We supply ready-built craft to first-person-view (FPV) flying schools and clubs, whose pilots walk to their flying sites.
They ask for a folding three-rotor FPV drone that travels in a rucksack with its propellers on.

1. Volume: 2,000 a year.
2. Folded, with propellers and aerials fitted, it goes into a compartment of 300 x 240 x 190 mm.
3. Ready to fly, it weighs no more than 650 g.
4. It carries a further 50 g at the nose, such as a small recording camera. With that load, full thrust is at least twice the weight.
5. It flies for 6 minutes at a mean 130 W on our stock battery: 11.1 V, 1.4 Ah, 85 x 35 x 22 mm, XT60 plug.
6. It unfolds by hand without tools, and locks both folded and open.
7. It stands on hard ground with at least 12 mm free below the battery.
8. It takes our stock camera: 40 g, a 37 mm square case with an M2 thread in the middle of each side, and an 18 mm lens. The pilot can set it anywhere from level to 45° up. At least half of the rotor vibration is kept from it in a hover.
9. Customers fit their own replacement motors, with M3 base holes on any spacing from 14 to 19 mm.
10. Control is at 2.4 GHz and video at 5.8 GHz. The pilot sees the battery voltage in the picture, and settings can be read on the craft.
11. Set-up is through a micro-B USB plug, whose body is 10.6 x 8.5 mm.
12. Lights on both sides are visible from ahead.
13. It flies in dry weather, from grass and dusty ground.
14. The body opens for repair without a soldering iron.
15. The maker is a plastics moulder with a small assembly bench. A mould may have two side slides at most, and assembly is by hand.

## Design

**What three rotors have to lift**

1. **Rotors.** I choose 5-inch three-blade propellers on 2204 motors, 2,300 rpm per volt. I estimate 4.4 N each at full throttle, 13.2 N in all. Twice the weight then allows 13.2 / (2 x 9.81) = 0.67 kg, so the craft must stay below 620 g without its 50 g load, tighter than the brief's 650 g. I estimate 506 g.

2. **Current.** Each motor peaks at 16 A, or 48 A together. The pack gives 1.4 Ah x 40C = 56 A, the XT60 plug carries 60 A and each speed controller 18 A. An open throttle could exceed 16 A, so the flight software limits it.

**Getting a 383 mm craft into 300 mm**

3. **Arms fold back.** Open, the motors stand 256 mm apart, so the craft is 256 + 127 = 383 mm wide over the blades. Arms folded forward would put blade tips 180 mm ahead of the pivots, with the tail's 194 mm behind: 374 mm, too long. Folded back beside the tail, they give 271 mm from lens cap to blade circle, and 210 mm width.

4. **The tail slides 26 mm.** A fixed tail at full reach would make the folded craft 297 mm long, only 3 mm inside the limit. Drawn out, the tail puts all three motors on one circle of 296 mm.

**Joints that must not rattle in flight**

5. **Arm pivots.** Thrust tips each arm with 4.4 N x 0.1165 m = 0.51 N m. An M3 screw and a disc spring clamp the hub with 110 N between raised rings. The lower ring's 11.5 mm outer radius alone gives 110 x 0.0115 = 1.27 N m. The two 8 mm spigots stop 0.6 mm apart, so the clamp reaches the hub.

6. **Catches.** Three sprung buttons lock arms and tail at both ends of travel. Each has a collar tapered by 10°, which wedges into a notch without play and can sink further as it wears. Pressing it 3 mm frees the joint.

7. **Tail rail.** It runs on one V ridge and one flat way. With the tail out, thrust levers the rail up about its front end: 4.4 x 118 / 19 = 27 N at the nylon-tipped gib screw, which is set to 40 N.

**Yaw with an odd rotor**

8. **The tail rotor tilts.** Two rotors turn clockwise and one anticlockwise, so one rotor's torque is left over. In a hover each motor draws 130 / (3 x 11.1) = 3.9 A, or 0.016 N m at 4.15 mN m/A. The tail motor is 148 mm from the centre and lifts about 1.8 N, so a lean of 3.5° cancels it. The range is ±35°, and a pin stops it at 40°.

9. **Gears, not a direct servo.** On the servo's output, the rotor would hang from a spline only 3 mm long. Instead a 5 mm stainless shaft runs in two reamed walls, 21 mm apart. The rear wall carries 4.4 x (37.6 + 21) / 21 = 12 N, and the shaft bends at 14 MPa. Two 30-tooth gears, module 0.6, link it one to one to the servo.

10. **Servo torque.** Thrust passes through the tilt axis and asks for nothing. Some 50 g of motor and mount, 27 mm above the axis, needs 0.008 N m at 35°. The servo gives 0.06 N m continuously and 0.18 N m at stall, which leaves the rest for acceleration.

**A steady picture**

11. **Floating camera plate.** Four hollow silicone balls of 1.5 N/mm carry about 50 g, which gives 55 Hz. I estimate the hovering rotors at 175 Hz, so 1 / ((175/55)² - 1) = 11 % of their vibration passes. The camera turns on its side screws from 17° down to straight up.

**Standing, lights and wiring**

12. **Legs.** They stand 25° past upright against a wall, so the craft's weight presses them onto their stops.

13. **Motor pads.** Each has four slots for hole spacings of 14 to 19 mm. At 19 mm a screw head reaches 12.35 mm from the motor's middle, so the arms' hinge walls stand 12.65 mm off and the neck of the tail's mount 12.8 mm. The neck's two ribs end 3.4 mm short of the middle, as longer ones would lie 1.2 mm under the heads of a 14 mm pair. Thrust bends the pad at their ends with 4.4 x 3.4 / (10.7 x 3² / 6) = 0.9 MPa, which is little for glass-filled nylon.

14. **Electronics.** The distribution board lies in the lower body, with the flight controller above it. A deck carries the video transmitter, receiver, picture overlay and display. A notch 12.6 mm wide clears the USB plug. With the arms open, the LED bars face ahead, turned 34° inward.

15. **Leads.** They loop below the arm pivots and bow over the tail, so that both can move. Each battery lead is gripped in the front wall. Leads that rise through the lid end in plugs that pass its windows.

**Making, at 2,000 a year**

- PA6-GF30, injection moulded: both body halves, arms, front legs, tail carrier, tilt mount, nose plate and camera plate. Walls are mostly 2 to 2.5 mm, with 0.5 to 1° of draft. Slides form the leg hinges, the servo's screw holes and the tilt mount's bore; shaft bores are reamed afterwards.
- ABS, moulded: the deck and its four posts, which are separate so that both ends can be cored.
- Polycarbonate, moulded: propellers, with bores drilled and reamed.
- PETG, printed: LED holders, rear leg and aerial holder. That is 8,000 small prints a year, and saves four moulds.
- Turned: aluminium catch buttons and the stainless shaft. The aluminium and acetal gears are then hobbed.
- Other: folded aluminium camera bracket, moulded silicone lens cap, die-cut rubber battery pad, coiled catch springs, FR4 boards.
- Bought: motors, speed controllers, servo, camera, radio and video units, battery, straps, dampers and fasteners. Clockwise motors have left-hand studs and nuts, so drag tightens them.
- A loose foam block, 40 x 40 x 16 mm, comes with the craft.

**Assembly**

1. Fit each arm with motor, speed controller, LED holder and leg; set it on its spigot.
2. Drop in catches and springs, then screw down the distribution board.
3. Build the tail with servo, leg, motor and gears; lay it on its ways.
4. Fit the flight controller, nose plate and loaded deck to the upper body.
5. Feed the plugs through the windows, close the body, tighten the pivots and set the gib screw.
6. Tape down the tail's speed controller and plug in the leads.
7. Add dampers, camera and receiver aerials, then propellers, display, video aerial, battery and nose strap.

For repair, the case, front post and pivot screws release the lid once its plugs are pulled and the tail's speed controller and its plug are peeled off.

**Check against the brief**

- 1, volume: not shown yet. The main pieces are moulded, but 2,000 a year is 8 craft on each of 250 working days, and the bench time for one has to be measured on a trial build.
- 2, folded size: met, 271 x 210 x 167 mm, with the strap's free end wrapped round.
- 3, mass: 506 g estimated; to be tested.
- 4, load: 13.2 / (0.556 x 9.81) = 2.4 times the weight; to be tested. The recording camera is strapped under the nose plate, as the silicone balls leave only 10 mm above it. It sits against two ribs, 28 mm apart over their outsides, and a lip on each keeps it off the battery leads. There is room for a 38 mm cube, whose top edge lies 48 mm below the stock camera's level lens and only 7 mm ahead of it, out of its view.
- 5, flight time: 130 W x 0.1 h = 13 Wh of the pack's 15.5 Wh; to be tested.
- 6, unfolding and locks: partly missed. The arms and tail have catches, but the legs are held by their washers' friction, which is no lock: each hinge needs notches into which the washer presses the leg at both ends. Their depth, and the force that frees the leg, have to be worked out and tested. The folded tail rotor's tilt has no lock either, as told below.
- 7, ground clearance: met, 16 mm below the pack and about 12 mm below the strap's wrapped free end.
- 8, camera: fit met, by a bracket 37 mm wide inside with an M2 screw on each side, and angle met, though a new angle takes a hex key and fresh thread lock; vibration to be tested.
- 9, motors: met. At every spacing from 14 to 19 mm the screw heads clear the walls of all three pads, by 0.3 mm at the closest.
- 10 to 12, radio, USB and lights: met. The receiver works at 2.4 GHz and the video transmitter at 5.8 GHz; the overlay shows the battery voltage, and the display the settings. The 10.6 mm wide plug has 1 mm free on each side in its notch, which is open above and reaches 3.6 mm below the board's top. The LED bars face 34° from straight ahead.
- 13, dust: to be tested. The gears are open, and run dry.
- 14, repair: met for opening. Replacing the distribution board, a motor or a speed controller still needs an iron.
- 15, tooling: met, with two slides at most: the tail carrier has one for its leg hinge and one for the servo's screw holes.

A weak spot I can't accept: the propellers overlap when folded and nothing mechanical blocks a start, so the battery must be unplugged. Three switches in the body, each closed only by an arm swung fully open or by the tail fully drawn out, must keep the flight controller from starting any motor until all are closed. Their places, what presses them and the run of their leads have still to be worked out.

A weak spot that stays open: without power, the tail rotor leans over, as the tilt has no brake. It needs a catch that locks it at its folded 25° and frees it for flight, which has no design yet.

**Blades that can still start in the rucksack**

The start switches, the leg notches and the tilt's catch aren't in the model that follows. All three hold up its release: the switches because blades cut, the notches and the catch because they alter moulded pieces.

design.py (build123d, millimetres) builds the pieces and their assembly, and ends with product, the parts list, where each made piece names the folder of its shop programs. Its other words: bodies: what moves as one, the first standing still; joins: how the copies of a body hold; joints: a tree, each at 0 in the pose drawn; after: joints that move first; holds_by: the pair that keeps a setting, or hand, or load; lifted: off the floor for this move; flexible: thin and springy; stops: copies that meet at the end of a range; couples: gears, screws, belts and cables; springs: their two ends; cables: drawn only; order: each copy with the way it comes from, and how far; show: about six seconds of the product at work; beside: lies by the product; in_place: wound, tied or threaded where it sits; yearly: how many are made in a year; spec: the ratings, loads, sizes and flows of such a product; turn: leaves its place by turning; drives: what moves each axis; tools: tool points with their payload; balances: it walks, flies, swims or balances. Part 1 of 3:

FILE: design.py
"""Folding FPV tricopter. The nose points to -y, the craft's left side is +x, the arm pivots lie on y = 0."""
import functools
from math import acos, atan2, cos, degrees, hypot, pi, radians, sin, sqrt, tan

from build123d import *


ADD, CUT = Mode.ADD, Mode.SUBTRACT
SIDES = (1, -1)


def polar(radius, angle, x=0, y=0):
    return x + radius * cos(radians(angle)), y + radius * sin(radians(angle))


def pair(x, y):
    return [(x, y), (-x, y)]


# Mouldings and fasteners
WALL, PLATE, DRAFT, FINE_DRAFT, PLAY, LEAD_IN = 2, 2.5, 1, 0.5, 0.2, 0.4
SEAM = 0.15  # how far a mould's seam stands out on the soft pieces
M3_HOLE, BOSS_D, PILOT = 3.3, 6.4, 2.3  # boss and pilot for 2.9 thread-forming screws
SMALL_BOSS_D, SMALL_PILOT, SMALL_HOLE = 4.8, 1.75, 2.4  # for 2.2 thread-forming screws

# Body
BELLY, LID = 24.5, 40  # undersides of the lower and the upper body
TRAY, LID_TOP = BELLY + PLATE, LID + PLATE
BODY_HALF, BODY_FRONT, BODY_REAR = 21.5, -30.5, 62
BROW = [(27.5, BODY_FRONT, 4.5), (30.5, -17.5)]  # the wide front of both halves
EAR_R, EAR_TOP, BAY_TOP, BAY_FRONT = 15.5, 43.5, 48, -19.5
EAR = [(BODY_HALF, 26), (44.5, 2, 2), (37, -8.5, 9), (27, -12)]
POST_X, POST_FRONT, POST_REAR, POST_D, POST_SEAT = 23, -26, 44, 7.3, LID_TOP + 2
POST_BORE, POST_PILOT_L, FLUTE = 4, 11, 3.4
CASE_BOSS_D, CASE_BORE, REGISTER_D, REGISTER_H = 9, 6, 5.2, 1
REAR_SCREWS = pair(16.5, 57.5)
WIRE_NOTCH = (13.5, 10.5, 18)  # inner x, from y, to y
PLUG_WINDOW, GUARD_T, GUARD_H = (13.2, 19.3, 20.5, 34.5), 1.2, 7  # it passes servo and XT30 plugs; a guard parts their leads from the tail
GRIP_XS, GRIP_Z, GRIP_SQUEEZE, MAIN_LEAD_D = (-6.5, -11.5), 37.3, 0.3, 3  # each battery lead is gripped in a notch of its own

# Arms
PIVOT_X, ARM_L, FOLDED, OPEN = 31.5, 116.5, 5, 124  # angles from the tail
SWING = OPEN - FOLDED
ARM_LOW, ARM_TOP, WEB, PAD_LOW = TRAY + PLAY, LID - PLAY, 3.5, 35.4
WEB_LOW = ARM_TOP - WEB
HUB_R, WAIST, PAD_R, FLARE_R = 11, 9.4, 15.5, 25
SKIRT_END, SKIRT_RISE = 72, 90  # the side walls rise to the pad between these
FLANGE_R, FLANGE_T = 14.5, 2.4
SPIGOT_D, PIVOT_HEAD, PIVOT_NUT = 8, 41.5, 26
PIVOT_SCREW_L = 22  # it passes through the lock nut's nylon ring
LID_SPIGOT_H, SPIGOT_GAP = 3, 0.6  # the two spigots don't meet, so the pivot screw clamps the hub
TRAY_LAND, LID_LAND = (19.2, 23), (13, 18)  # inner and outer diameter of the rings that bear on the hub
DISC_D, DISC_T, DISC_H = 6, 0.3, 0.35  # a disc spring keeps the clamp at 110 N as the nylon settles
STOP_W, STOP_R, STOP_H, STOP_ANGLE, STOP_ARC = 3, 7.7, 4, 125, 50  # the curved lug that ends an arm's swing
WINDOW_FIRST, WINDOW_PITCH, WINDOWS, WINDOW_LONG, WINDOW_SHORT = 22, 8.25, 8, 9.5, 3.3
SLOT_IN, SLOT_OUT, SHAFT_HOLE, PAD_T = 7, 9.5, 6.4, 3  # motor pads take hole spacings of 14 to 19

# Catches: one sprung button for each arm, and one upside down for the tail
CATCH_R, CATCH_ANGLE, CATCH_TRAVEL = 16.5, -115, 3
CATCH_AT = polar(CATCH_R, CATCH_ANGLE, PIVOT_X)
BUTTON_D, BUTTON_L, NECK_D, NECK_L, COLLAR_D, COLLAR_L = 6.5, 12, 3.6, 3.3, 8.6, 2.6
COLLAR_TAPER, COLLAR_SINK = 10, 1.2  # the collar wedges in its notch, and has room to sink further as that wears
COLLAR_TIP = COLLAR_D - 2 * COLLAR_L * tan(radians(COLLAR_TAPER))
SHANK_D, STEM_D, STEM_END, GUIDE_D, GUIDE_L, CATCH_PLAY = 4.2, 3, 12.4, 10, 5.5, 0.3
SPRING_D, SPRING_WIRE, SPRING_COILS, SPRING_FREE = 5.6, 0.5, 5, 11.5
CUP_D, CUP_BORE, CUP_H, CUP_FLOOR = 8.8, 6.1, 6.8, 2.5  # it holds the spring upright, and its floor guides the stem
CATCH_ROOM = LID - TRAY - CUP_FLOOR
SPRING_FITTED = CATCH_ROOM - COLLAR_L

# Legs
LEG_W, LEG_T, EYE_R, SPLAY = 8.4, 4.4, 4, 25  # they stand SPLAY past upright
LEG_L, LEG_Y, LEG_Z = 50, 97, 31  # the hinge's wall clears the heads of motor screws at 19
CHEEK_IN, CHEEK_OUT, HEEL, EYE_CHAMFER = 4.25, 7.5, 4.25, 0.6
WASHER_D, WASHER_H, WASHER_SEAT, NUT_SEAT, NUT_TRAP = 7, 0.5, 4.65, 6.5, 5.65  # seats in the cheeks, from the leg's middle
REAR_LEG_L, REAR_LEG_Y, REAR_LEG_DROOP = 24, 78, 17.5
REAR_LEG_Z = LEG_T / 2 + REAR_LEG_L * sin(radians(REAR_LEG_DROOP))

# Tail
TAIL_Y, TAIL_Z, TAIL_STROKE, TILT, TILT_RANGE = 130.5, 23, 26, 25, 35
BEAM_FRONT, BEAM_HALF, BEAM_LOW, BEAM_WALL, RAIL_HALF = 12, 7.9, 29.6, 2.4, 11.5
RAIL_LOW = ARM_TOP - FLANGE_T
WAY_X, WAY_W, RIDGE_HALF, RIDGE_H = 9.5, 2.4, 0.95, 0.65  # the rail runs on a flat way at +x and on a 90 degree ridge at -x
GIB_AT, GIB_D, GIB_L, GIB_BOSS_D, GIB_TOP = (-5.5, REAR_SCREWS[0][1]), 4, 8, 8, 47.5  # a nylon-tipped screw, set to 40 N, presses the rail onto its ways; a straight driver passes behind the display's seat
TAIL_CATCH = (13.5, 48)
SEAT_HALF, SEAT_TOP, KEEL_FRONT, BEARING_L, KEEL_LOW = 16.2, 46.5, 70, 3.8, 3.4
MODULE, TEETH, BACKLASH, GEAR_W, GEAR_Y = 0.6, 30, 0.08, 4, 95
GEAR_HUB_D, GEAR_HUB_L, GEAR_PIN = 9, 4.4, 6.2
KEEL_REAR = GEAR_Y - PLAY
SHAFT_D, SHAFT_BORE, BEARING_BORE, SHAFT_FRONT, SHAFT_L, PIN_D, PIN_L = 4.97, 5, 5.05, 68, 49, 1.5, 8
TILT_STOP, TILT_PIN_R, TILT_PIN_OUT = 40, 6.2, 1.7  # a pin in the tilt gear meets the keel at this angle
CORED_BORE = 4.5  # of the tilt mount, before it is reamed
CLIP_GROOVE, CLIP_T = 3.2, 0.6  # DIN 6799 3.2
MOUNT_H, MOUNT_FRONT, MOUNT_NECK, MOUNT_PIN, MOUNT_HALF, MOUNT_PAD = 20, -27, -13, -20, 5.4, 16
MOUNT_TOE = -3  # the neck's ribs end here, short of the motor screws' heads

# Servo, micro class with a 21-tooth spline
SERVO_L, SERVO_W, SERVO_LUGS, SERVO_LUG_T, SERVO_HOLES = 22.8, 12.2, 32.3, 2.5, 27.8
SERVO_UP, SERVO_DOWN, SERVO_COLLAR, SERVO_X = 6.8, 15.9, 4, 5.3
SPLINE_D, SPLINE_ROOT, SPLINE_TEETH, SPLINE_L, SOCKET_L = 4.8, 4.3, 21, 3, 2.7
SERVO_Y = GEAR_Y - SERVO_UP - SERVO_COLLAR
SERVO_Z = TAIL_Z + sqrt((MODULE * TEETH) ** 2 - SERVO_X ** 2)
SEAT_FLOOR, SERVO_BOSS, SERVO_PILOT, TAIL_TIE_Y = SERVO_Z - SERVO_W / 2, 7.5, 1.7, 66
SHELF_X, SHELF_TIE_Y, SHELF_NECK, SHELF_END, PHASE_D = -12, 99, 5, 102.5, 1.4  # the motor's leads are tied to a shelf beside the gears

# Motors, size 2204, and propellers, 5 x 4.5 inch
BELL_D, MOTOR_H, STUD_D, STUD_L, STATOR_D, STATOR_H, BASE_T = 27.9, 16, 5, 13, 22, 4, 3
MOTOR_HOLES = [(0, 8), (0, -8), (9.5, 0), (-9.5, 0)]  # M3, crossed at 16 and 19
PROP_HUB_D, PROP_HUB_H, PROP_BORE, BLADES, BLADE_EDGE = 13, 6.5, 5.05, 3, 0.35
PROP_CORE, PROP_WEB = 4.6, 1.4  # the bore is cored up to a web, which feeds the three blades alike and is drilled out
BLADE = [  # radius, chord, angle, height of the chord's middle, back above the chord, belly below it; the thick root flares into the hub
    (4.2, 10, 22, 2.7, 3, 2), (7, 9.6, 27, 2.7, 2.3, 1.6), (10, 10.8, 31, 2.6, 2, 1.1), (15, 14.5, 32, 2.5, 1.8, 0.6), (23, 18, 32, 2.1, 1.6, 0.4), (32, 18.5, 29.5, 2.1, 1.4, 0.4),
    (42, 17, 23.5, 2.6, 1.1, 0.4), (52, 14, 19, 3.2, 0.9, 0.4), (59, 11.5, 17, 3.6, 0.8, 0.4), (62, 10, 16.5, 3.7, 0.7, 0.4), (63.4, 7, 16, 3.7, 0.6, 0.4)]
LEFT_SPIN, RIGHT_SPIN, TAIL_SPIN = -3, 171, 137

# Nose
NOSE_Z, NOSE_FRONT, NOSE_REAR, NOSE_HALF = 50.5, -70, -32.5, 27
NOSE_SCREWS, TONGUE_HALF, TONGUE_END = pair(8.5, -27) + pair(8.5, -20.6), 14, -17.2
NOSE_RIB_T, NOSE_RIB_END = 1.5, -69  # two ribs under the plate stand on the body's front wall, and seat a recording camera
RECORDER_REAR, RECORDER_L, RECORDER_LIP = -44, 38, 3  # a lip on each rib keeps that camera off the battery leads
NOSE_STRAP_Y, NOSE_STRAP_W, NOSE_STRAP_T = -51.3, 8, 2  # it passes between the dampers; on the empty seat its 1 mm tape lies in two turns
DAMPERS = pair(19.5, -62.5) + pair(19.5, -40)
DAMPER_D, DAMPER_H, DAMPER_NECK, DAMPER_LIP, DAMPER_LIP_T, DAMPER_BORE = 13.3, 10, 7.6, 10.6, 1.5, 5
DAMPER_WALL = 0.8  # 1.5 N/mm each: the camera floats at 55 Hz, under a third of the rotors' speed in a hover
PLATFORM_Z = NOSE_Z + PLATE + DAMPER_H
PLATFORM_TOP = PLATFORM_Z + WALL
PLATFORM_EYE_Y, PLATFORM_EYE_D, PLATFORM_WINDOW = -55.5, 18.5, (10.5, 12.5)
BRACKET_T, BRACKET_R, BRACKET_Y, BRACKET_W, BRACKET_EYE, BRACKET_SCREW_X = 1.5, 1.5, -51.3, 10, 3.5, 8
CAMERA_Y, CAMERA_Z, CAMERA_TILT, CAMERA_W, CAMERA_T = -49.8, 91, 7, 37, 10
BACK_T, BACK_SCREWS = 1.3, [(15, 15), (-15, -15)]
BACK_Y = CAMERA_T / 2 - 0.5 + BACK_T
LENS_D, LENS_END, CAP_D, CAP_L, CAP_T = 18, 25, 20.4, 7.5, 1.2
WHIP_Y, WHIP_ROOT, WHIP_ANGLE, WHIP_L, WHIP_D, WHIP_GRIP = -35.5, (5, 68.5), 42, 78, 3.2, 11

# Deck and what it carries
DECK_TOP, DECK_T, DECK_FRONT, DECK_REAR = 82, 2, -28, 45.5
DECK_LOW = DECK_TOP - DECK_T
OVERLAY_BOX, OVERLAY_H, OVERLAY_R = (-21, 19.5, -20.5, -2), 10, 4.5
VIDEO_BOX, VIDEO_H, RECEIVER_BOX, RECEIVER_H = (-5, 17.5, 13, 44), 7, (-5, 17.5, 5.5, 43.5), 6
SMA_X, SMA_Z, SMA_NUT, SMA_ELBOW = 12.5, 86, 50, 64.5
DISPLAY_X, DISPLAY_W, DISPLAY_SLOPE = -6.5, 27, 45
TAB_W, TAB_L, TAB_T = 24, 14, 2.5  # the display's seat
TIE_W, TIE_T, TIE_HEAD = 2.5, 1, (5, 4.7, 3.6)
OVERLAY_TIES = {"straight": [((x, OVERLAY_BOX[2]), (x, OVERLAY_BOX[3])) for x in (-9.5, 17)],
                "under": [((12, -23), (-2, 1.5))], "over": [((-5, -23.5), (12, 3))]}
VIDEO_TIES = (26, 35)

# LED bars on the arms
LED_FROM, LED_TO, LED_X, LED_LOW, LED_H, LED_WALL = 21.5, 85, 11, 34.5, 11, 1.5
HOLDER_FROM, HOLDER_STEP, HOLDER_TO, HOLDER_T = 23, 43.5, 74, 2
BAR_L, BAR_W, BAR_T, LED_PITCH, BAR_PADS = 58, 10, 0.8, 18.5, 26
ARM_TIES = (WINDOW_FIRST + 2 * WINDOW_PITCH, WINDOW_FIRST + 4 * WINDOW_PITCH)

# Boards and supply
BOARD_T, BOARD_W = 1.6, 36
POWER_W, POWER_Y, POWER_Z, POWER_HOLES = 35, -8, 31.5, pair(13.5, -14) + pair(13.5, 14)
CONTROL_Y, CONTROL_Z, CONTROL_HOLES = 1.5, 48.5, pair(15.25, -15.25) + pair(15.25, 15.25)  # 30.5 square
BANK_X, BANK_WAYS, BANK_PITCH, BANK_H = 13.5, 8, 2.54, 16.5
POWER_PADS = {  # of each lead: its plus and minus pad on the distribution board, and their hole
    "battery": ((-4, 2), (-4, 10.5), 2.6), "left": ((12.5, 0), (12.5, 6.5), 1.5), "right": ((-12.5, 0), (-12.5, 6.5), 1.5), "tail": ((4.5, 3), (4.5, 10), 1.5),
    "five volts": ((3, -3.5), (5.5, -3.5), 0.9), "video": ((-7, -5), (-9.5, -5), 0.9)}
CONTROL_INLET, DISPLAY_SOCKET, OVERLAY_SOCKET, USB_Y = ((6.7, 15.2), (8.7, 15.2)), (-6, 14.5), (0, -14.5), 6.85
USB_NOTCH_W, USB_NOTCH_LOW = 12.6, 46.5  # the bay's right wall clears the body of a USB micro-B plug, 10.6 x 8.5
ESC_W, ESC_L, ESC_H, ARM_ESC_Y, TAIL_ESC_X, TAIL_ESC_Y = 13, 24, 6, 30, -5.9, 33
BATTERY_W, BATTERY_L, BATTERY_H, BATTERY_FRONT = 35, 85, 22, -26
STRAP_Y, STRAP_W, STRAP_T, STRAP_OUT = 29, 17, 1.5, 19
STRAP_BAR, STRAP_BAR_TOP, STRAP_ROOF, STRAP_ROOF_T = (11.3, 17.3), 26, 28.1, 1.2  # the strap runs over two bars and under a roof, clear of the tail
BATTERY_TOP = STRAP_T + BATTERY_H
GRIP_PAD_W, GRIP_PAD_L, GRIP_PAD_T, GRIP_PAD_R, LIP_HALF, LIP_H = 21, 81, 1.5, 2, 14, 5  # the pack lies under rubber, behind a lip
GRIP_PAD_Y = BATTERY_FRONT + BATTERY_L / 2
XT60, XT30 = (16, 16, 8, 8), (12.5, 10.2, 5.2, 5)  # length of the male half, width, height, depth of its socket
PLUG_AT, TAIL_PLUG_AT = (-51.5, -1), (6.3, 31)
SUPPLY_PLUG = (-9.5, -4.3, 3.8, 7.8)  # from y, to y, from z, to z at the overlay board's end
FOAM_AT, FOAM_TURN, FOAM_W, FOAM_H, FOAM_GAP, FOAM_DIP = (130, 101), 15, 40, 16, 17, 5


# Sketches and features that the pieces share

def outline(*corners):
    """A closed outline; a third number rounds that corner."""
    if sum(a[0] * b[1] - b[0] * a[1] for a, b in zip(corners, corners[1:] + corners[:1])) < 0:
        corners = corners[::-1]
    with BuildSketch() as sketch:
        Polygon(*[c[:2] for c in corners], align=None)
        for x, y, *radius in corners:
            if radius and radius[0]:
                fillet(sketch.vertices().sort_by_distance((x, y, 0))[0], radius[0])
    return sketch.sketch


def both_sides(*corners):
    """An outline that is the same left and right, from the corners of its +x half."""
    return outline(*corners, *[(-x, *rest) for x, *rest in reversed(corners)])


def rect(x0, x1, y0, y1, radius=0):
    return outline((x0, y0, radius), (x1, y0, radius), (x1, y1, radius), (x0, y1, radius))


def discs(diameter, points=((0, 0),)):
    with BuildSketch() as sketch:
        with Locations(*points):
            Circle(diameter / 2)
    return sketch.sketch


def hexagons(flats, points=((0, 0),)):
    with BuildSketch() as sketch:
        with Locations(*points):
            RegularPolygon(flats / 2, 6, major_radius=False)
    return sketch.sketch


def rings(diameters, points):
    with BuildSketch() as sketch:
        add(discs(diameters[1], points))
        add(discs(diameters[0], points), mode=CUT)
    return sketch.sketch


def arc_slot(radius, start, sweep_angle, width):
    with BuildSketch() as sketch:
        with BuildLine(mode=Mode.PRIVATE) as path:
            CenterArc((0, 0), radius, start, sweep_angle)
        SlotArc(path.edges()[0], width)
    return sketch.sketch


def serration(outer, root, count):
    return outline(*[polar((root if k % 2 else outer) / 2, 180 * k / count) for k in range(2 * count)])


def prism(sketch, start, end, draft=0, mode=ADD, plane=Plane.XY):
    """Extrudes a sketch from one level to another; with draft it narrows on the way."""
    solid = extrude(sketch, amount=abs(end - start), dir=(0, 0, 1), taper=draft, mode=Mode.PRIVATE)
    add(plane.offset(start).location * (solid if end > start else solid.mirror(Plane.XY)), mode=mode)


def across(sketch, x0, x1, mode=ADD):
    """A side view (y, z), extruded along x."""
    prism(sketch, x0, x1, mode=mode, plane=Plane.YZ)


def along(sketch, y0, y1, mode=ADD):
    """A front view (x, z), extruded along y."""
    prism(sketch, -y1, -y0, mode=mode, plane=Plane.XZ)


def turned(*corners, mode=ADD):
    """A half section (radius, z), revolved about z."""
    revolve(Plane.XZ * outline(*corners), Axis.Z, mode=mode)


def motor_slots(y=0):
    with BuildSketch() as sketch:
        with Locations((0, y)):
            Circle(SHAFT_HOLE / 2)
            with PolarLocations((SLOT_IN + SLOT_OUT) / 2, 4):
                SlotCenterToCenter(SLOT_OUT - SLOT_IN, M3_HOLE)
    return sketch.sketch


def heel_stop(y, z, way):
    """Two points of the face that a standing leg leans on; way is the side to which it splays."""
    top = (HEEL - LEG_T / 2 * cos(radians(SPLAY))) / tan(radians(SPLAY)) - LEG_T / 2 * sin(radians(SPLAY))
    return [(y + way * (HEEL + drop * tan(radians(SPLAY))), z - top - drop) for drop in (0, 3)]


def hinge_seats(y, z, low, head):
    """In a leg's fork, open downward: a seat that centres the wave washer on the side of the screw's head, and a trap for the nut."""
    half = WASHER_D / 2 + 0.1
    across(outline((y - half - 0.2, low - 1), (y + half + 0.2, low - 1), (y + half, z), (y - half, z)), 0, head * WASHER_SEAT, CUT)
    across(discs(2 * half, [(y, z)]), 0, head * WASHER_SEAT, CUT)
    wider = (z - low) * tan(radians(FINE_DRAFT))
    prism(rect(-head * (NUT_SEAT - wider), -head * 10, y - NUT_TRAP / 2 - wider, y + NUT_TRAP / 2 + wider), low, z + 3.4, FINE_DRAFT, CUT)


def spring_cups(points, start, way):
    """Cups for the catches' springs, which stand on this level and open up or down."""
    floor, mouth = start + way * CUP_FLOOR, start + way * CUP_H
    prism(discs(CUP_D, points), start, mouth, FINE_DRAFT)
    prism(discs(CUP_BORE, points), mouth, floor, DRAFT, CUT)
    prism(discs(CUP_BORE + 1, points), mouth, mouth - way * 0.8, 35, CUT)
    prism(discs(STEM_D + CATCH_PLAY, points), floor, start - way * PLATE, mode=CUT)
    prism(discs(STEM_D + CATCH_PLAY + 0.5, points), floor, floor - way * 0.3, 45, CUT)


def ridge(height, foot):
    """The section of the tail's V way, from so far under the rail to so far into it."""
    return Pos(-WAY_X, RAIL_LOW) * both_sides((RIDGE_HALF + foot, -foot), (RIDGE_HALF - height, height))


# Body

PIVOTS, CATCHES = pair(PIVOT_X, 0), pair(*CATCH_AT)
FRONT_POSTS, REAR_POSTS = pair(POST_X, POST_FRONT), pair(POST_X, POST_REAR)
POWER_SCREWS = [(x, POWER_Y + y) for x, y in POWER_HOLES]
CONTROL_SCREWS = [(x, CONTROL_Y + y) for x, y in CONTROL_HOLES]


LANE = (STRAP_Y - STRAP_W / 2 - 0.5, STRAP_Y + STRAP_W / 2 + 0.5)
LANE_DRAFT = 3


def strap_lane():
    """Plans of the strap's way: what is open from below (the middle and both mouths), and from above (over the bars)."""
    below = [rect(-STRAP_BAR[0], STRAP_BAR[0], *LANE), *(rect(side * STRAP_BAR[1], side * (BODY_HALF + 3), *LANE) for side in SIDES)]
    return below, [rect(side * (STRAP_BAR[0] - 0.5), side * (BODY_HALF - WALL - 0.1), LANE[0] - 0.4, LANE[1] + 0.4) for side in SIDES]


def lead_notch(x, more=0):
    r = MAIN_LEAD_D / 2 + more
    return outline((x - r + 0.05, GRIP_Z - r, r - 0.1), (x + r - 0.05, GRIP_Z - r, r - 0.1), (x + r + 0.2, LID + 2), (x - r - 0.2, LID + 2))


def make_lower_body():
    notch_x, notch_from, notch_to = WIRE_NOTCH
    inner, way_in, way_out = BODY_HALF - WALL, WAY_X - WAY_W / 2, WAY_X + WAY_W / 2
    stop_y, spigot_top = BEAM_FRONT + 0.5 + WALL + TAIL_STROKE - 0.05, LID - LID_SPIGOT_H - SPIGOT_GAP
    with BuildPart() as body:
        with BuildSketch(mode=Mode.PRIVATE) as floor:
            add(both_sides(*BROW, (30.5, -10), (BODY_HALF, -10), (BODY_HALF, BODY_REAR, 2)))
            add(discs(2 * EAR_R, PIVOTS))
        prism(floor.sketch, BELLY, TRAY)
        # front wall, with a flared notch for each battery lead
        prism(both_sides(*BROW), TRAY, LID, DRAFT)
        prism(both_sides((25.7, BODY_FRONT + WALL, 2.5), (29, -15)), LID, TRAY, DRAFT, CUT)
        for x in GRIP_XS:
            along(lead_notch(x), BODY_FRONT, BODY_FRONT + WALL + 1, CUT)
            for start, end in ((BODY_FRONT, BODY_FRONT + 0.65), (BODY_FRONT + WALL + 0.2, BODY_FRONT + WALL - 0.45)):
                prism(lead_notch(x, 0.6), -start, -end, 45, CUT, Plane.XZ)
        # side and rear walls, and the ways of the tail
        for side in SIDES:
            hand = lambda *corners: outline(*[(side * x, *rest) for x, *rest in corners])
            prism(hand((inner, notch_to), (BODY_HALF, notch_to), (BODY_HALF, BODY_REAR, 2), (RAIL_HALF + 0.3, BODY_REAR),
                       (RAIL_HALF + 0.3, REAR_SCREWS[0][1]), (inner, REAR_SCREWS[0][1])), TRAY, LID, FINE_DRAFT)
            spans = [(LANE[1] + 0.6, TAIL_CATCH[1] - 5), (TAIL_CATCH[1] + 5, BODY_REAR)] if side > 0 else [(LANE[1] + 0.6, BODY_REAR)]
            for y0, y1 in [(BEAM_FRONT, LANE[0] - 0.6), *spans]:
                prism(rect(side * way_in, side * way_out, y0, y1), TRAY, RAIL_LOW - 0.15 * (side < 0), FINE_DRAFT)
                if side < 0:
                    along(ridge(RIDGE_H, 0.15), y0 + 0.1, y1 - 0.1)
            prism(rect(side * WAY_X, side * 14, REAR_SCREWS[0][1] - 2.5, BODY_REAR - 0.2), TRAY, RAIL_LOW - 0.5, FINE_DRAFT)
            prism(rect(side * notch_x, side * 24, notch_from, notch_to - 0.2), BELLY, TRAY, mode=CUT)
        prism(rect(-4, 4, stop_y, stop_y + PLATE), TRAY, RAIL_LOW - 2, DRAFT)  # in the beam's channel, it stops the drawn-out tail
        # the side walls step in round the deck's rear screws, so that the deck comes off a closed body
        for side in SIDES:
            prism(rect(side * (POST_X - FLUTE - 1.5), side * (BODY_HALF - 0.3), POST_REAR - FLUTE - 1.5, POST_REAR + FLUTE + 1.5, 1.2), TRAY, LID, FINE_DRAFT)
        # battery: the strap's lane, the seat of the pad and the lip
        prism(rect(-inner - 0.5, inner + 0.5, notch_to + 0.2, LANE[1] + 1.8), TRAY, STRAP_ROOF + STRAP_ROOF_T)
        from_below, from_above = strap_lane()
        for plan in from_below:
            prism(plan, BELLY, STRAP_ROOF, LANE_DRAFT, CUT)
        for plan in from_above:
            prism(plan, STRAP_ROOF + STRAP_ROOF_T, STRAP_BAR_TOP, LANE_DRAFT, CUT)
        prism(offset(grip_pad_plan(), PLAY, mode=Mode.PRIVATE), BELLY, BATTERY_TOP + GRIP_PAD_T, mode=CUT)
        prism(rect(-LIP_HALF, LIP_HALF, BATTERY_FRONT - PLAY - WALL, BATTERY_FRONT - PLAY, 0.8), BELLY, BELLY - LIP_H, DRAFT)
        prism(discs(2 * FLUTE, REAR_POSTS), LID, BELLY, FINE_DRAFT, CUT)
        # bosses of the case screws and the distribution board
        case_screws = FRONT_POSTS + REAR_SCREWS
        prism(discs(CASE_BOSS_D - 0.2, case_screws), TRAY, LID, FINE_DRAFT)
        prism(discs(REGISTER_D, REAR_SCREWS), LID, LID + REGISTER_H, 5)
        prism(discs(CASE_BORE + 0.2, case_screws), BELLY, LID - PLATE, FINE_DRAFT, CUT)
        prism(discs(M3_HOLE, case_screws), LID - PLATE, LID + REGISTER_H, mode=CUT)
        prism(discs(SMALL_BOSS_D, POWER_SCREWS), TRAY, POWER_Z, DRAFT)
        prism(discs(SMALL_PILOT, POWER_SCREWS), POWER_Z, TRAY - 1, mode=CUT)
        # arm spigots with their lands, nut traps and stop lugs
        prism(discs(SPIGOT_D, PIVOTS), TRAY, spigot_top - LEAD_IN, FINE_DRAFT)
        prism(discs(SPIGOT_D - 0.2, PIVOTS), spigot_top - LEAD_IN, spigot_top, 45)
        prism(rings(TRAY_LAND, PIVOTS), TRAY, ARM_LOW)
        prism(discs(GUIDE_D, PIVOTS), BELLY, PIVOT_NUT - 4.5, DRAFT)
        prism(hexagons(NUT_TRAP, PIVOTS), PIVOT_NUT - 4.5, PIVOT_NUT, FINE_DRAFT, CUT)
        prism(discs(M3_HOLE + 0.2, PIVOTS), spigot_top, PIVOT_NUT, FINE_DRAFT, CUT)
        for side, start in ((1, STOP_ANGLE), (-1, 180 - STOP_ANGLE - STOP_ARC)):
            prism(Pos(side * PIVOT_X, 0) * arc_slot(STOP_R, start, STOP_ARC, STOP_W), TRAY, TRAY + STOP_H, FINE_DRAFT)
        # guides of the arms' catches, and the cup of the tail's
        prism(discs(GUIDE_D, CATCHES), BELLY, BELLY - GUIDE_L, DRAFT)
        prism(discs(BUTTON_D + CATCH_PLAY + 0.1, CATCHES), BELLY - GUIDE_L, TRAY, FINE_DRAFT, CUT)
        prism(discs(COLLAR_TIP + 0.6, CATCHES), TRAY, TRAY - COLLAR_SINK, 5, CUT)
        prism(rect(TAIL_CATCH[0] + 3.4, inner, TAIL_CATCH[1] - 3, TAIL_CATCH[1] + 0.6), TRAY, TRAY + CUP_H - 1, DRAFT)
        spring_cups([TAIL_CATCH], TRAY, 1)
    return body.part


def grip_pad_plan():
    return rect(-GRIP_PAD_W / 2, GRIP_PAD_W / 2, GRIP_PAD_Y - GRIP_PAD_L / 2, GRIP_PAD_Y + GRIP_PAD_L / 2, GRIP_PAD_R)


def make_battery_pad():
    with BuildPart() as pad:  # self-adhesive
        prism(grip_pad_plan(), 0, GRIP_PAD_T)
    return pad.part


def make_upper_body(tapped=True):
    bay = lambda inset: both_sides((BODY_HALF - 0.2 - inset, BAY_FRONT + inset, 3 - inset), (BODY_HALF - 0.2 - inset, 35 - inset / 2),
                                   (19 - inset, 39 - inset / 2), (19 - inset, BODY_REAR - 0.2 - inset, 3 - inset))
    window_in, window_out, window_from, window_to = PLUG_WINDOW
    with BuildPart() as body:
        with BuildSketch(mode=Mode.PRIVATE) as lid:
            add(both_sides(*BROW, *reversed(EAR), (BODY_HALF, BODY_REAR, 2)))
            add(discs(CASE_BOSS_D, REAR_POSTS))
            add(discs(CUP_D + 0.4, CATCHES))
        prism(lid.sketch, LID, LID_TOP)
        for side in SIDES:  # raised ear with a rib along its rear edge
            hand = lambda *corners: outline(*[(side * x, *rest) for x, *rest in corners])
            prism(hand((20.5, 24), (41.5, 1.5, 1.5), (36, -6.5, 7), (20.5, -9)), LID_TOP, EAR_TOP, 10)
            prism(hand((20.5, 26), (43, 1.8), (40.8, -0.5), (20.5, 21.5)), LID_TOP, EAR_TOP + 1, 10)
        # controller bay
        prism(bay(0), LID_TOP, BAY_TOP, DRAFT)
        prism(bay(1.8), BAY_TOP, LID_TOP, DRAFT, CUT)
        prism(Pos(0, CONTROL_Y + USB_Y) * rect(-BODY_HALF, -BOARD_W / 2, -USB_NOTCH_W / 2, USB_NOTCH_W / 2), BAY_TOP, USB_NOTCH_LOW, DRAFT, CUT)
        prism(discs(BOSS_D - 0.4, CONTROL_SCREWS), LID_TOP, CONTROL_Z, DRAFT)
        prism(discs(BOSS_D, REAR_SCREWS), LID_TOP, BAY_TOP + 1, DRAFT)
        prism(discs(POST_D + 0.3, FRONT_POSTS + REAR_POSTS), LID_TOP, POST_SEAT, DRAFT)
        (x, front), (_, rear) = NOSE_SCREWS[::2]
        for side in SIDES:
            prism(rect(side * (x - BOSS_D / 2), side * (x + BOSS_D / 2), front - BOSS_D / 2, rear + BOSS_D / 2, BOSS_D / 2 - 0.2), LID_TOP, NOSE_Z, DRAFT)
        prism(discs(GUIDE_D, [TAIL_CATCH]), LID_TOP, LID_TOP + GUIDE_L, DRAFT)
        prism(discs(GIB_BOSS_D, [GIB_AT]), LID_TOP, GIB_TOP, DRAFT)
        # underside: spigots and lands of the arms, cups of their catches, guards of the leads, and tongues that grip the battery leads
        prism(discs(SPIGOT_D - 0.1, PIVOTS), LID, LID - LID_SPIGOT_H + 0.6, FINE_DRAFT)
        prism(discs(SPIGOT_D - 0.15, PIVOTS), LID - LID_SPIGOT_H + 0.6, LID - LID_SPIGOT_H, 45)
        prism(rings(LID_LAND, PIVOTS), LID, ARM_TOP)
        spring_cups(CATCHES, LID, -1)
        for side in SIDES:
            prism(rect(side * (window_in - GUARD_T), side * window_in, BEAM_FRONT, LANE[1] - 1), LID, LID - GUARD_H, FINE_DRAFT)
        for x in GRIP_XS:
            prism(rect(x - 1.3, x + 1.3, BODY_FRONT + 0.3, BODY_FRONT + WALL), LID, GRIP_Z + MAIN_LEAD_D / 2 - GRIP_SQUEEZE, 8)
        # holes
        prism(discs(PILOT, CONTROL_SCREWS + REAR_SCREWS), NOSE_Z, LID, mode=CUT)
        prism(discs(PILOT + 0.1, NOSE_SCREWS), NOSE_Z, LID, FINE_DRAFT, CUT)
        prism(discs(REGISTER_D + 0.15, REAR_SCREWS), LID, LID + REGISTER_H + 0.1, 5, CUT)
        prism(discs(M3_HOLE, PIVOTS + FRONT_POSTS + REAR_POSTS), LID - LID_SPIGOT_H, POST_SEAT, mode=CUT)
        prism(discs(6.3, REAR_POSTS), LID, LID + 1.6, 45, CUT)
        prism(discs(DISC_D + 0.5, PIVOTS), EAR_TOP + 1, PIVOT_HEAD, DRAFT, CUT)
        prism(discs(BUTTON_D + CATCH_PLAY + 0.1, [TAIL_CATCH]), LID_TOP + GUIDE_L, LID, FINE_DRAFT, CUT)
        prism(discs(COLLAR_TIP + 0.6, [TAIL_CATCH]), LID, LID + COLLAR_SINK, 5, CUT)
        prism(discs(COLLAR_TIP + 0.3, [TAIL_CATCH]), LID + COLLAR_SINK, LID + COLLAR_SINK + 0.7, 45, CUT)
        prism(discs(GIB_D if tapped else GIB_D - 1.1, [GIB_AT]), GIB_TOP, LID, mode=CUT)
        # a vent over the converter, and the cable ways
        prism(rect(-10, 10, -4, 11, 3), LID, LID_TOP, mode=CUT)
        for side in SIDES:
            prism(rect(side * window_in, side * window_out, window_from, window_to, 1), LID, LID_TOP, mode=CUT)
    return body.part


def make_catch():
    shoulder = CATCH_ROOM - CATCH_TRAVEL
    with BuildPart() as catch:  # the collar's narrow end lies on z = 0
        turned((0, -BUTTON_L), (BUTTON_D / 2 - 0.5, -BUTTON_L), (BUTTON_D / 2, 0.5 - BUTTON_L), (BUTTON_D / 2, -NECK_L), (NECK_D / 2, -NECK_L),
               (NECK_D / 2, 0), (COLLAR_TIP / 2, 0), (COLLAR_D / 2, COLLAR_L), (SHANK_D / 2, COLLAR_L), (SHANK_D / 2, shoulder),
               (STEM_D / 2, shoulder), (STEM_D / 2, STEM_END - 0.3), (STEM_D / 2 - 0.3, STEM_END), (0, STEM_END))
    return catch.part


def make_catch_spring():
    with BuildPart() as spring:  # its coils are drawn as a sleeve, at the fitted length
        prism(discs(SPRING_D), 0, SPRING_FITTED)
        prism(discs(SPRING_D - 2 * SPRING_WIRE), 0, SPRING_FITTED, mode=CUT)
    return spring.part


# Arms: the pivot is the z axis, and the arm lies along +y

def arm_plan():
    with BuildSketch() as plan:
        add(both_sides((HUB_R, 0), (WAIST, ARM_L - 8)))
        add(discs(2 * HUB_R))
        add(discs(2 * PAD_R, [(0, ARM_L)]))
        fillet(plan.vertices().filter_by_position(Axis.Y, ARM_L - PAD_R, ARM_L - 5), FLARE_R)
    return plan.sketch


def arm_half_width(y):
    return HUB_R + (WAIST - HUB_R) * y / (ARM_L - 8)


@functools.cache
def make_left_arm():
    groove_w, slack = STOP_W + 2 * PLAY, degrees(PLAY / STOP_R)
    clevis_from, clevis_to = LEG_Y - 5, LEG_Y + HEEL + 2.6
    with BuildPart() as arm:
        prism(arm_plan(), ARM_LOW, ARM_TOP, DRAFT)
        prism(discs(2 * FLANGE_R), ARM_LOW, ARM_LOW + FLANGE_T)
        prism(discs(COLLAR_D, [polar(CATCH_R, CATCH_ANGLE + turn) for turn in (FOLDED, OPEN)]), TRAY + COLLAR_L, TRAY, COLLAR_TAPER, CUT)
        # channel, with side walls that rise to the motor pad
        prism(both_sides((arm_half_width(15) - WALL, FLANGE_R + 0.5), (arm_half_width(92) - WALL, clevis_from - 1)), ARM_LOW, WEB_LOW, DRAFT, CUT)
        prism(both_sides((7.5, HUB_R + 0.5, 1), (7.5, FLANGE_R + 3)), ARM_LOW, WEB_LOW, DRAFT, CUT)
        across(outline((SKIRT_END, ARM_LOW), (SKIRT_RISE, PAD_LOW), (ARM_L + 20, PAD_LOW), (ARM_L + 20, ARM_LOW)), -20, 20, CUT)
        prism(discs(2 * (PAD_R - WALL - 0.5), [(0, ARM_L)]), PAD_LOW, ARM_TOP - PAD_T, DRAFT, CUT)
        prism(motor_slots(ARM_L), WEB_LOW, ARM_TOP + 1, mode=CUT)
        # lattice
        for k in range(WINDOWS):
            y = WINDOW_FIRST + k * WINDOW_PITCH
            inner, outer = (WINDOW_LONG / 2, WINDOW_SHORT / 2) if k % 2 else (WINDOW_SHORT / 2, WINDOW_LONG / 2)
            edge = arm_half_width(y) - WALL - 0.35
            for side in SIDES:
                prism(outline((side, y - inner, 0.7), (side * edge, y - outer, 0.7), (side * edge, y + outer, 0.7), (side, y + inner, 0.7)), ARM_TOP, WEB_LOW, DRAFT, CUT)
        # hub: bore, the stop lug's groove, and a pocket that keeps the walls even
        prism(discs(SPIGOT_D + PLAY + 0.05), ARM_LOW, ARM_TOP, FINE_DRAFT, CUT)
        prism(arc_slot(STOP_R, STOP_ANGLE + FOLDED + slack, SWING + STOP_ARC - 2 * slack, groove_w), ARM_LOW, WEB_LOW, FINE_DRAFT, CUT)
        prism(arc_slot(STOP_R, STOP_ANGLE + STOP_ARC + OPEN + 44, 360 - SWING - STOP_ARC - 88, groove_w), ARM_LOW, WEB_LOW, FINE_DRAFT, CUT)
        # clevis of the leg, with its stop for each end of the swing
        prism(rect(-CHEEK_OUT - 0.05, CHEEK_OUT + 0.05, clevis_from, clevis_to), ARM_TOP - PAD_T, LEG_Z - 6, FINE_DRAFT)
        prism(rect(-CHEEK_IN - 0.05, CHEEK_IN + 0.05, clevis_from - 2, LEG_Y + HEEL), LEG_Z - 6, WEB_LOW, FINE_DRAFT, CUT)
        top, low = heel_stop(LEG_Y, LEG_Z, 1)
        across(outline((clevis_from - 1, LEG_Z - 1), (LEG_Y - 2.5, LEG_Z - 4.4), (LEG_Y + 2.5, LEG_Z - 4.4), top, low, (clevis_from - 1, low[1])), -10, 10, CUT)
        across(discs(M3_HOLE, [(LEG_Y, LEG_Z)]), -10, 10, CUT)
        hinge_seats(LEG_Y, LEG_Z, LEG_Z - 6, 1)
        prism(rect(-0.8, 0.8, LEG_Y - 40, LEG_Y - 34), WEB_LOW, LEG_Z + LEG_T / 2, DRAFT)
    return arm.part


def make_right_arm():
    with BuildPart() as arm:
        add(mirror(make_left_arm(), Plane.YZ, mode=Mode.PRIVATE))
    return arm.part


def leg_eye():
    """Its chamfers lead it into the fork and over the wave washer."""
    half, shank = LEG_W / 2, LEG_W / 2 - EYE_CHAMFER
    revolve(both_sides((half, 0), (half, EYE_R - EYE_CHAMFER), (shank, EYE_R)), Axis.X)


def make_front_leg():
    shank = LEG_W / 2 - EYE_CHAMFER
    with BuildPart() as leg:  # folded it lies along -y from its hinge, the x axis
        prism(both_sides((shank, 0), (shank, -7), (6.5, -12, 4), (4.8, -32, 20), (2, -LEG_L - 1, 1.5)), -LEG_T / 2, LEG_T / 2)
        prism(both_sides((3, -14, 1.5), (1.6, -31, 1.2)), -LEG_T / 2, LEG_T / 2, mode=CUT)
        leg_eye()
        across(discs(M3_HOLE - 0.1), -LEG_W / 2, LEG_W / 2, CUT)
    return leg.part


def make_rear_leg():
    with BuildPart() as leg:  # it lies along +y from its hinge, the x axis
        with BuildSketch(Plane.YZ.offset(-LEG_W / 2)):
            SlotCenterPoint((REAR_LEG_L / 2, 0), (REAR_LEG_L, 0), LEG_T)
        extrude(amount=LEG_W - EYE_CHAMFER)
        leg_eye()
        across(discs(M3_HOLE), -LEG_W / 2, LEG_W / 2, CUT)
    return leg.part


def make_left_led_holder():
    top = ARM_TOP + HOLDER_T
    with BuildPart() as holder:
        prism(outline((1.5, HOLDER_FROM), (LED_X, HOLDER_FROM), (LED_X, HOLDER_TO), (-6, HOLDER_TO), (-6, HOLDER_STEP), (1.5, HOLDER_STEP)), ARM_TOP, top)
        across(rect(LED_FROM, LED_TO, LED_LOW, LED_LOW + LED_H, 0.8), LED_X, LED_X + LED_WALL)
        prism(rect(4.5, 9, ARM_TIES[0] - 3, ARM_TIES[0] + 3), ARM_TOP, top, mode=CUT)
        for x0, x1 in ((-4.4, -1.2), (1.2, 7)):
            prism(rect(x0, x1, ARM_TIES[1] - 2, ARM_TIES[1] + 9), ARM_TOP, top, mode=CUT)
    return holder.part


def make_right_led_holder():
    with BuildPart() as holder:
        add(mirror(make_left_led_holder(), Plane.YZ, mode=Mode.PRIVATE))
    return holder.part


# Tail

SERVO_SCREWS = pair(SERVO_HOLES / 2, SERVO_Z)
TAIL_NOTCHES = [(TAIL_CATCH[0], TAIL_CATCH[1] - out) for out in (0, TAIL_STROKE)]


def make_tail_carrier(reamed=True):
    keel_top, seat_front, case_half = SEAT_FLOOR - PLATE, BODY_REAR - 0.1, SERVO_L / 2 + 0.3
    leg_back = lambda y: REAR_LEG_Z - (y - REAR_LEG_Y) * tan(radians(REAR_LEG_DROOP)) + LEG_T / 2 / cos(radians(REAR_LEG_DROOP))
    with BuildPart() as carrier:
        # beam: a channel under a rail with the V groove and the catch's notches
        prism(both_sides((RAIL_HALF, BEAM_FRONT, 1), (RAIL_HALF, BODY_REAR + 1)), RAIL_LOW, ARM_TOP)
        along(ridge(RIDGE_H + PLAY, 0), BEAM_FRONT, BODY_REAR, CUT)
        prism(discs(COLLAR_D, TAIL_NOTCHES), RAIL_LOW, LID, COLLAR_TAPER, CUT)
        prism(rect(-BEAM_HALF, BEAM_HALF, BEAM_FRONT + 0.5, KEEL_FRONT + 2, 1), RAIL_LOW, BEAM_LOW, FINE_DRAFT)
        for y0, y1, top in ((BEAM_FRONT + 0.5 + WALL, 45, RAIL_LOW), (46.6, BODY_REAR - 0.5, RAIL_LOW), (BODY_REAR + 1.5, KEEL_FRONT - 0.2, keel_top)):
            prism(rect(BEAM_WALL - BEAM_HALF, BEAM_HALF - BEAM_WALL, y0, y1, 1.2), BEAM_LOW, top, DRAFT, CUT)
        # servo seat
        seat = rect(-SEAT_HALF, SEAT_HALF, seat_front, SERVO_Y + 0.05, 0.8)
        prism(seat, SEAT_FLOOR, SEAT_TOP, FINE_DRAFT)
        prism(seat, SEAT_FLOOR, keel_top)
        prism(rect(-RAIL_HALF, RAIL_HALF, seat_front, seat_front + 1), SEAT_FLOOR, RAIL_LOW)
        prism(both_sides((SEAT_HALF - WALL, seat_front + WALL, 1), (SEAT_HALF - WALL, SERVO_Y - SERVO_BOSS), (case_half, SERVO_Y - SERVO_BOSS), (case_half, SERVO_Y + 2)), SEAT_TOP, SEAT_FLOOR, FINE_DRAFT, CUT)
        prism(discs(SERVO_PILOT, SERVO_SCREWS), SERVO_BOSS + 0.6 - SERVO_Y, -SERVO_Y - 1, -FINE_DRAFT, CUT, Plane.XZ)
        # shelf of the motor's leads, with a neck for their tie
        prism(rect(-SEAT_HALF, -CHEEK_OUT + 0.5, SERVO_Y - 1, KEEL_REAR - 0.5, 0.8), keel_top, SEAT_FLOOR)
        neck, flare = SHELF_NECK / 2, SHELF_TIE_Y + TIE_W / 2 + 0.3
        prism(Pos(SHELF_X, 0) * both_sides((neck, KEEL_REAR - 2), (neck, flare), (neck + 1.2, flare), (neck + 1.2, SHELF_END, 0.8)), keel_top, SEAT_FLOOR)
        # keel: two bearing walls between the cheeks of the rear leg
        prism(rect(-CHEEK_OUT - 0.2, CHEEK_OUT + 0.2, KEEL_FRONT - 0.1, KEEL_REAR + 0.1, 1), SEAT_FLOOR, KEEL_LOW, FINE_DRAFT)
        prism(rect(-CHEEK_IN - 0.05, CHEEK_IN + 0.05, REAR_LEG_Y - HEEL, KEEL_REAR - BEARING_L), KEEL_LOW, keel_top, FINE_DRAFT, CUT)
        top, low = heel_stop(REAR_LEG_Y, REAR_LEG_Z, -1)
        rest = [(y, leg_back(y)) for y in (KEEL_REAR - BEARING_L - 1, KEEL_REAR + 1)]
        across(outline(low, top, (REAR_LEG_Y - 2, REAR_LEG_Z - 4.6), (REAR_LEG_Y + 4, REAR_LEG_Z - 4.6), *rest, (KEEL_REAR + 1, low[1])), -10, 10, CUT)
        across(discs(M3_HOLE, [(REAR_LEG_Y, REAR_LEG_Z)]), -10, 10, CUT)
        hinge_seats(REAR_LEG_Y, REAR_LEG_Z, KEEL_LOW, 1)
        # the tilt gear's stop pin swings in this pocket
        drop, reach = polar(TILT_PIN_R, TILT_STOP)
        half = reach + PIN_D / 2 + (TAIL_Z - drop - KEEL_LOW) * tan(radians(FINE_DRAFT))
        prism(rect(-half, half, GEAR_Y - TILT_PIN_OUT - 0.5, KEEL_REAR + 1), KEEL_LOW, TAIL_Z - drop + PIN_D / 2 + PLAY, FINE_DRAFT, CUT)
        if reamed:
            along(discs(BEARING_BORE, [(0, TAIL_Z)]), KEEL_FRONT - 1, KEEL_REAR + 1, CUT)
    return carrier.part


MOUNT_RIDGE = [(MOUNT_FRONT, 7), (-MOUNT_PAD, MOUNT_H)]  # the sloping top of the neck


def make_tilt_mount(drilled=True):
    pad_low = MOUNT_H - PAD_T
    with BuildPart() as mount:  # the tilt axis is y, the motor's axis z
        along(both_sides((MOUNT_HALF, MOUNT_H), (4.95, -5, 4.6)), MOUNT_FRONT, 4)
        across(outline((MOUNT_FRONT - 1, 7), *MOUNT_RIDGE, (MOUNT_RIDGE[1][0], MOUNT_H + 1), (MOUNT_FRONT - 1, MOUNT_H + 1)), -8, 8, CUT)
        across(outline((MOUNT_NECK - 2, -6), (MOUNT_TOE, pad_low + 0.7), (5, pad_low + 0.7), (5, -6)), -8, 8, CUT)
        prism(rect(-3.4, 3.4, MOUNT_NECK, 6), -6, pad_low, FINE_DRAFT, CUT)
        prism(outline(*[polar(MOUNT_PAD / cos(radians(22.5)), 22.5 + 45 * k) for k in range(8)]), MOUNT_H, pad_low, DRAFT)
        prism(rect(-3.1, 3.1, MOUNT_FRONT + 2.5, MOUNT_NECK - 2.4, 1), MOUNT_H, 4.4, DRAFT, CUT)
        prism(motor_slots(), pad_low, MOUNT_H, mode=CUT)
        prism(discs(CORED_BORE), -MOUNT_FRONT, -MOUNT_NECK - 1, FINE_DRAFT, CUT, Plane.XZ)
        if drilled:
            along(discs(SHAFT_BORE), MOUNT_FRONT, MOUNT_NECK + 1, CUT)
            across(discs(PIN_D, [(MOUNT_PIN, 0)]), -6, 6, CUT)
    return mount.part


SHAFT_PINS = (GEAR_Y + GEAR_PIN - SHAFT_FRONT, TAIL_Y + MOUNT_PIN - SHAFT_FRONT)
CLIP_AT = KEEL_FRONT - 0.1 - CLIP_T - SHAFT_FRONT


def make_tilt_shaft():
    r = SHAFT_D / 2
    with BuildPart() as shaft:  # its pin holes lie across the thrust, where the bending stress is least
        turned((0, 0), (r - 0.3, 0), (r, 0.3), (r, CLIP_AT - 0.05), (CLIP_GROOVE / 2, CLIP_AT - 0.05), (CLIP_GROOVE / 2, CLIP_AT + CLIP_T),
               (r, CLIP_AT + CLIP_T), (r, SHAFT_L - 0.3), (r - 0.3, SHAFT_L), (0, SHAFT_L))
        across(discs(PIN_D, [(0, z) for z in SHAFT_PINS]), -r - 1, r + 1, CUT)
    return shaft.part


def gear_teeth():
    """An involute wheel, 20 degrees pressure angle, with a tooth on +x."""
    pitch_r = MODULE * TEETH / 2
    base_r, tip_r, root_r = pitch_r * cos(radians(20)), pitch_r + MODULE, pitch_r - 1.25 * MODULE
    involute = lambda r: tan(acos(min(base_r / r, 1))) - acos(min(base_r / r, 1))
    half = lambda r: degrees((pi * MODULE / 2 - BACKLASH) / 2 / pitch_r + involute(pitch_r) - involute(r))
    radii = (root_r, pitch_r - 0.1, tip_r)
    with BuildSketch() as wheel:
        with BuildLine():
            for k in range(TEETH):
                rise, fall = ([polar(r, 360 * k / TEETH + way * half(r)) for r in radii] for way in (-1, 1))
                ThreePointArc(*rise)
                RadiusArc(rise[2], fall[2], -tip_r)
                ThreePointArc(*fall)
                RadiusArc(fall[0], polar(root_r, 360 * (k + 1) / TEETH - half(root_r)), -root_r)
        make_face()
    return wheel.sketch


def make_tilt_gear():
    with BuildPart() as gear:
        prism(gear_teeth(), 0, GEAR_W)
        prism(discs(GEAR_HUB_D), GEAR_W, GEAR_W + GEAR_HUB_L)
        prism(discs(SHAFT_BORE), 0, GEAR_W + GEAR_HUB_L, mode=CUT)
        prism(discs(SHAFT_BORE + 0.6), GEAR_W + GEAR_HUB_L, GEAR_W + GEAR_HUB_L - 0.4, 45, CUT)
        across(discs(PIN_D, [(0, GEAR_PIN)]), -GEAR_HUB_D, GEAR_HUB_D, CUT)
        prism(discs(PIN_D, [(0, TILT_PIN_R)]), 0, GEAR_W, mode=CUT)
    return gear.part


def make_servo_gear():
    with BuildPart() as gear:  # its socket takes the servo's 21-tooth spline
        prism(gear_teeth(), 0, GEAR_W)
        prism(serration(SPLINE_D + 0.04, SPLINE_ROOT + 0.04, SPLINE_TEETH), 0, SOCKET_L, mode=CUT)
        prism(discs(2.2), 0, GEAR_W, mode=CUT)
    return gear.part


# Propellers

def chord_line(row, more=0):
    """Trailing and leading edge (y, z) of a blade section that runs anticlockwise."""
    _, chord, angle, height, *_ = row
    return [polar(way * (chord / 2 + more), angle, 0, height) for way in (-1, 1)]

def blade_section(row):
    radius, *_, back, belly = row
    (y0, z0), (y1, z1) = chord_line(row)
    y, z = y0 + 0.56 * (y1 - y0), z0 + 0.56 * (z1 - z0)
    with BuildSketch(Plane.YZ.offset(radius)) as section:
        with BuildLine():
            Line((y0, z0 + BLADE_EDGE), (y0, z0 - BLADE_EDGE))
            Spline((y0, z0 - BLADE_EDGE), (y, z - belly), (y1, z1 - BLADE_EDGE))
            Line((y1, z1 - BLADE_EDGE), (y1, z1 + BLADE_EDGE))
            Spline((y1, z1 + BLADE_EDGE), (y, z + back), (y0, z0 + BLADE_EDGE))
        make_face()
    return section.sketch


@functools.cache
def make_anticlockwise_propeller(reamed=True):
    with BuildPart() as propeller:
        prism(discs(PROP_HUB_D), 0, PROP_HUB_H, DRAFT)
        blade = loft([blade_section(row) for row in BLADE], mode=Mode.PRIVATE)
        with PolarLocations(0, BLADES):
            add(blade)
        prism(discs(PROP_CORE), 0, PROP_HUB_H - PROP_WEB, FINE_DRAFT, CUT)
        if reamed:
            prism(discs(PROP_BORE), 0, PROP_HUB_H, mode=CUT)
    return propeller.part


def make_clockwise_propeller(reamed=True):
    with BuildPart() as propeller:
        add(mirror(make_anticlockwise_propeller(reamed), Plane.XZ, mode=Mode.PRIVATE))
    return propeller.part


# Nose

BRACKET_SCREWS = pair(BRACKET_SCREW_X, BRACKET_Y)


def make_nose_plate():
    with BuildPart() as plate:
        with BuildSketch(Plane.XY.offset(NOSE_Z)):
            add(both_sides((NOSE_HALF, NOSE_FRONT, 7), (NOSE_HALF, -59, 10), (NOSE_HALF - 2.5, -51.3, 12), (NOSE_HALF, -43.5, 10),
                           (NOSE_HALF, NOSE_REAR, 7), (TONGUE_HALF, NOSE_REAR, 2), (TONGUE_HALF, TONGUE_END, 2)))
            add(rect(-12.5, 12.5, NOSE_FRONT + 5.5, -46, 2), mode=CUT)
            with Locations((0, -51)), GridLocations(6.6, 0, 3, 1):
                SlotOverall(16, 4.2, rotation=90)
            add(discs(DAMPER_NECK, DAMPERS), mode=CUT)
            add(discs(M3_HOLE, NOSE_SCREWS), mode=CUT)
        extrude(amount=PLATE)
        chamfer(plate.faces().sort_by(Axis.Z)[-1].outer_wire().edges(), LEAD_IN)
        for side in SIDES:
            prism(rect(side * (TONGUE_HALF - NOSE_RIB_T), side * (TONGUE_HALF - 0.05), NOSE_RIB_END, BAY_FRONT - 1.5), NOSE_Z, LID_TOP, FINE_DRAFT)
            prism(rect(side * (TONGUE_HALF - NOSE_RIB_T + 0.1), side * (TONGUE_HALF - 0.15), RECORDER_REAR, RECORDER_REAR + PLATE), LID_TOP, LID_TOP - RECORDER_LIP, FINE_DRAFT)
    return plate.part


def make_nose_strap():
    half, top = NOSE_HALF - 1, NOSE_Z + PLATE
    inside = both_sides((half, top), (half, NOSE_Z), (TONGUE_HALF, LID_TOP))
    outside = offset(inside, NOSE_STRAP_T, mode=Mode.PRIVATE)
    with BuildPart() as strap:  # round the plate's waist and its ribs
        along(outside, -NOSE_STRAP_W / 2, NOSE_STRAP_W / 2)
        along(inside, -NOSE_STRAP_W, NOSE_STRAP_W, CUT)
    return strap.part


def make_damper():
    lip, neck, bore, top = DAMPER_LIP / 2, DAMPER_NECK / 2, DAMPER_BORE / 2, DAMPER_H + WALL
    root, skin = DAMPER_LIP / 2 - 0.5 - DAMPER_WALL - 0.1, DAMPER_WALL - 0.2
    with BuildPart() as damper:  # a hollow ball, which stands on z = 0
        with BuildSketch(Plane.XZ):
            with BuildLine():
                Polyline((root, skin), (bore, skin), (bore, -PLATE - DAMPER_LIP_T), (lip - 0.8, -PLATE - DAMPER_LIP_T), (lip, -PLATE - 0.6), (lip, -PLATE), (neck, -PLATE), (neck, 0), (lip - 0.5, 0))
                ThreePointArc((lip - 0.5, 0), (DAMPER_D / 2, DAMPER_H / 2), (lip - 0.5, DAMPER_H))
                Polyline((lip - 0.5, DAMPER_H), (neck, DAMPER_H), (neck, top), (lip, top), (lip, top + 0.6), (lip - 0.8, top + DAMPER_LIP_T), (bore, top + DAMPER_LIP_T), (bore, DAMPER_H - skin), (root, DAMPER_H - skin))
                ThreePointArc((root, DAMPER_H - skin), (DAMPER_D / 2 - DAMPER_WALL, DAMPER_H / 2), (root, skin))
            make_face()
        revolve(axis=Axis.Z)
        for side in SIDES:
            prism(rect(side * (bore + 0.1), side * (lip - 0.9), -SEAM, SEAM), top + DAMPER_LIP_T, top + DAMPER_LIP_T + SEAM)
    return damper.part


def make_camera_plate():
    with BuildPart() as plate:
        with BuildSketch(Plane.XY.offset(PLATFORM_Z)):
            add(both_sides((11.5, -59, 2), (13.2, -68.6, 5), (25.6, -68.6, 6), (25.6, -58.5, 6), (21.5, -51.3, 5), (25.6, -44, 6), (25.6, -33.9, 6), (15, -33.9, 2), (12, -31, 2)))
            with Locations((0, PLATFORM_EYE_Y)):  # a round eye with an oval window
                Circle(PLATFORM_EYE_D / 2)
                SlotOverall(PLATFORM_WINDOW[1], PLATFORM_WINDOW[0], rotation=90, mode=CUT)
        extrude(amount=WALL)
        prism(discs(SMALL_BOSS_D, BRACKET_SCREWS), PLATFORM_Z, PLATFORM_Z - 4, DRAFT)
        prism(discs(DAMPER_NECK, DAMPERS), PLATFORM_Z, PLATFORM_TOP, mode=CUT)
        prism(discs(SMALL_PILOT, BRACKET_SCREWS), PLATFORM_Z - 4, PLATFORM_TOP, mode=CUT)
    return plate.part


BRACKET_H = CAMERA_Z - PLATFORM_TOP
BRACKET_ROOT = 4  # the cheeks taper from this height


def bracket_cheek():
    """The straight edges of a cheek (y, z), up to where they touch its eye."""
    eye, out = (CAMERA_Y - BRACKET_Y, BRACKET_H), []
    for way in (-1, 1):
        foot = (way * BRACKET_W / 2, BRACKET_ROOT)
        reach = hypot(foot[0] - eye[0], foot[1] - eye[1])
        out.append((foot, polar(BRACKET_EYE, degrees(atan2(foot[1] - eye[1], foot[0] - eye[0]) + way * acos(BRACKET_EYE / reach)), *eye)))
    return eye, out
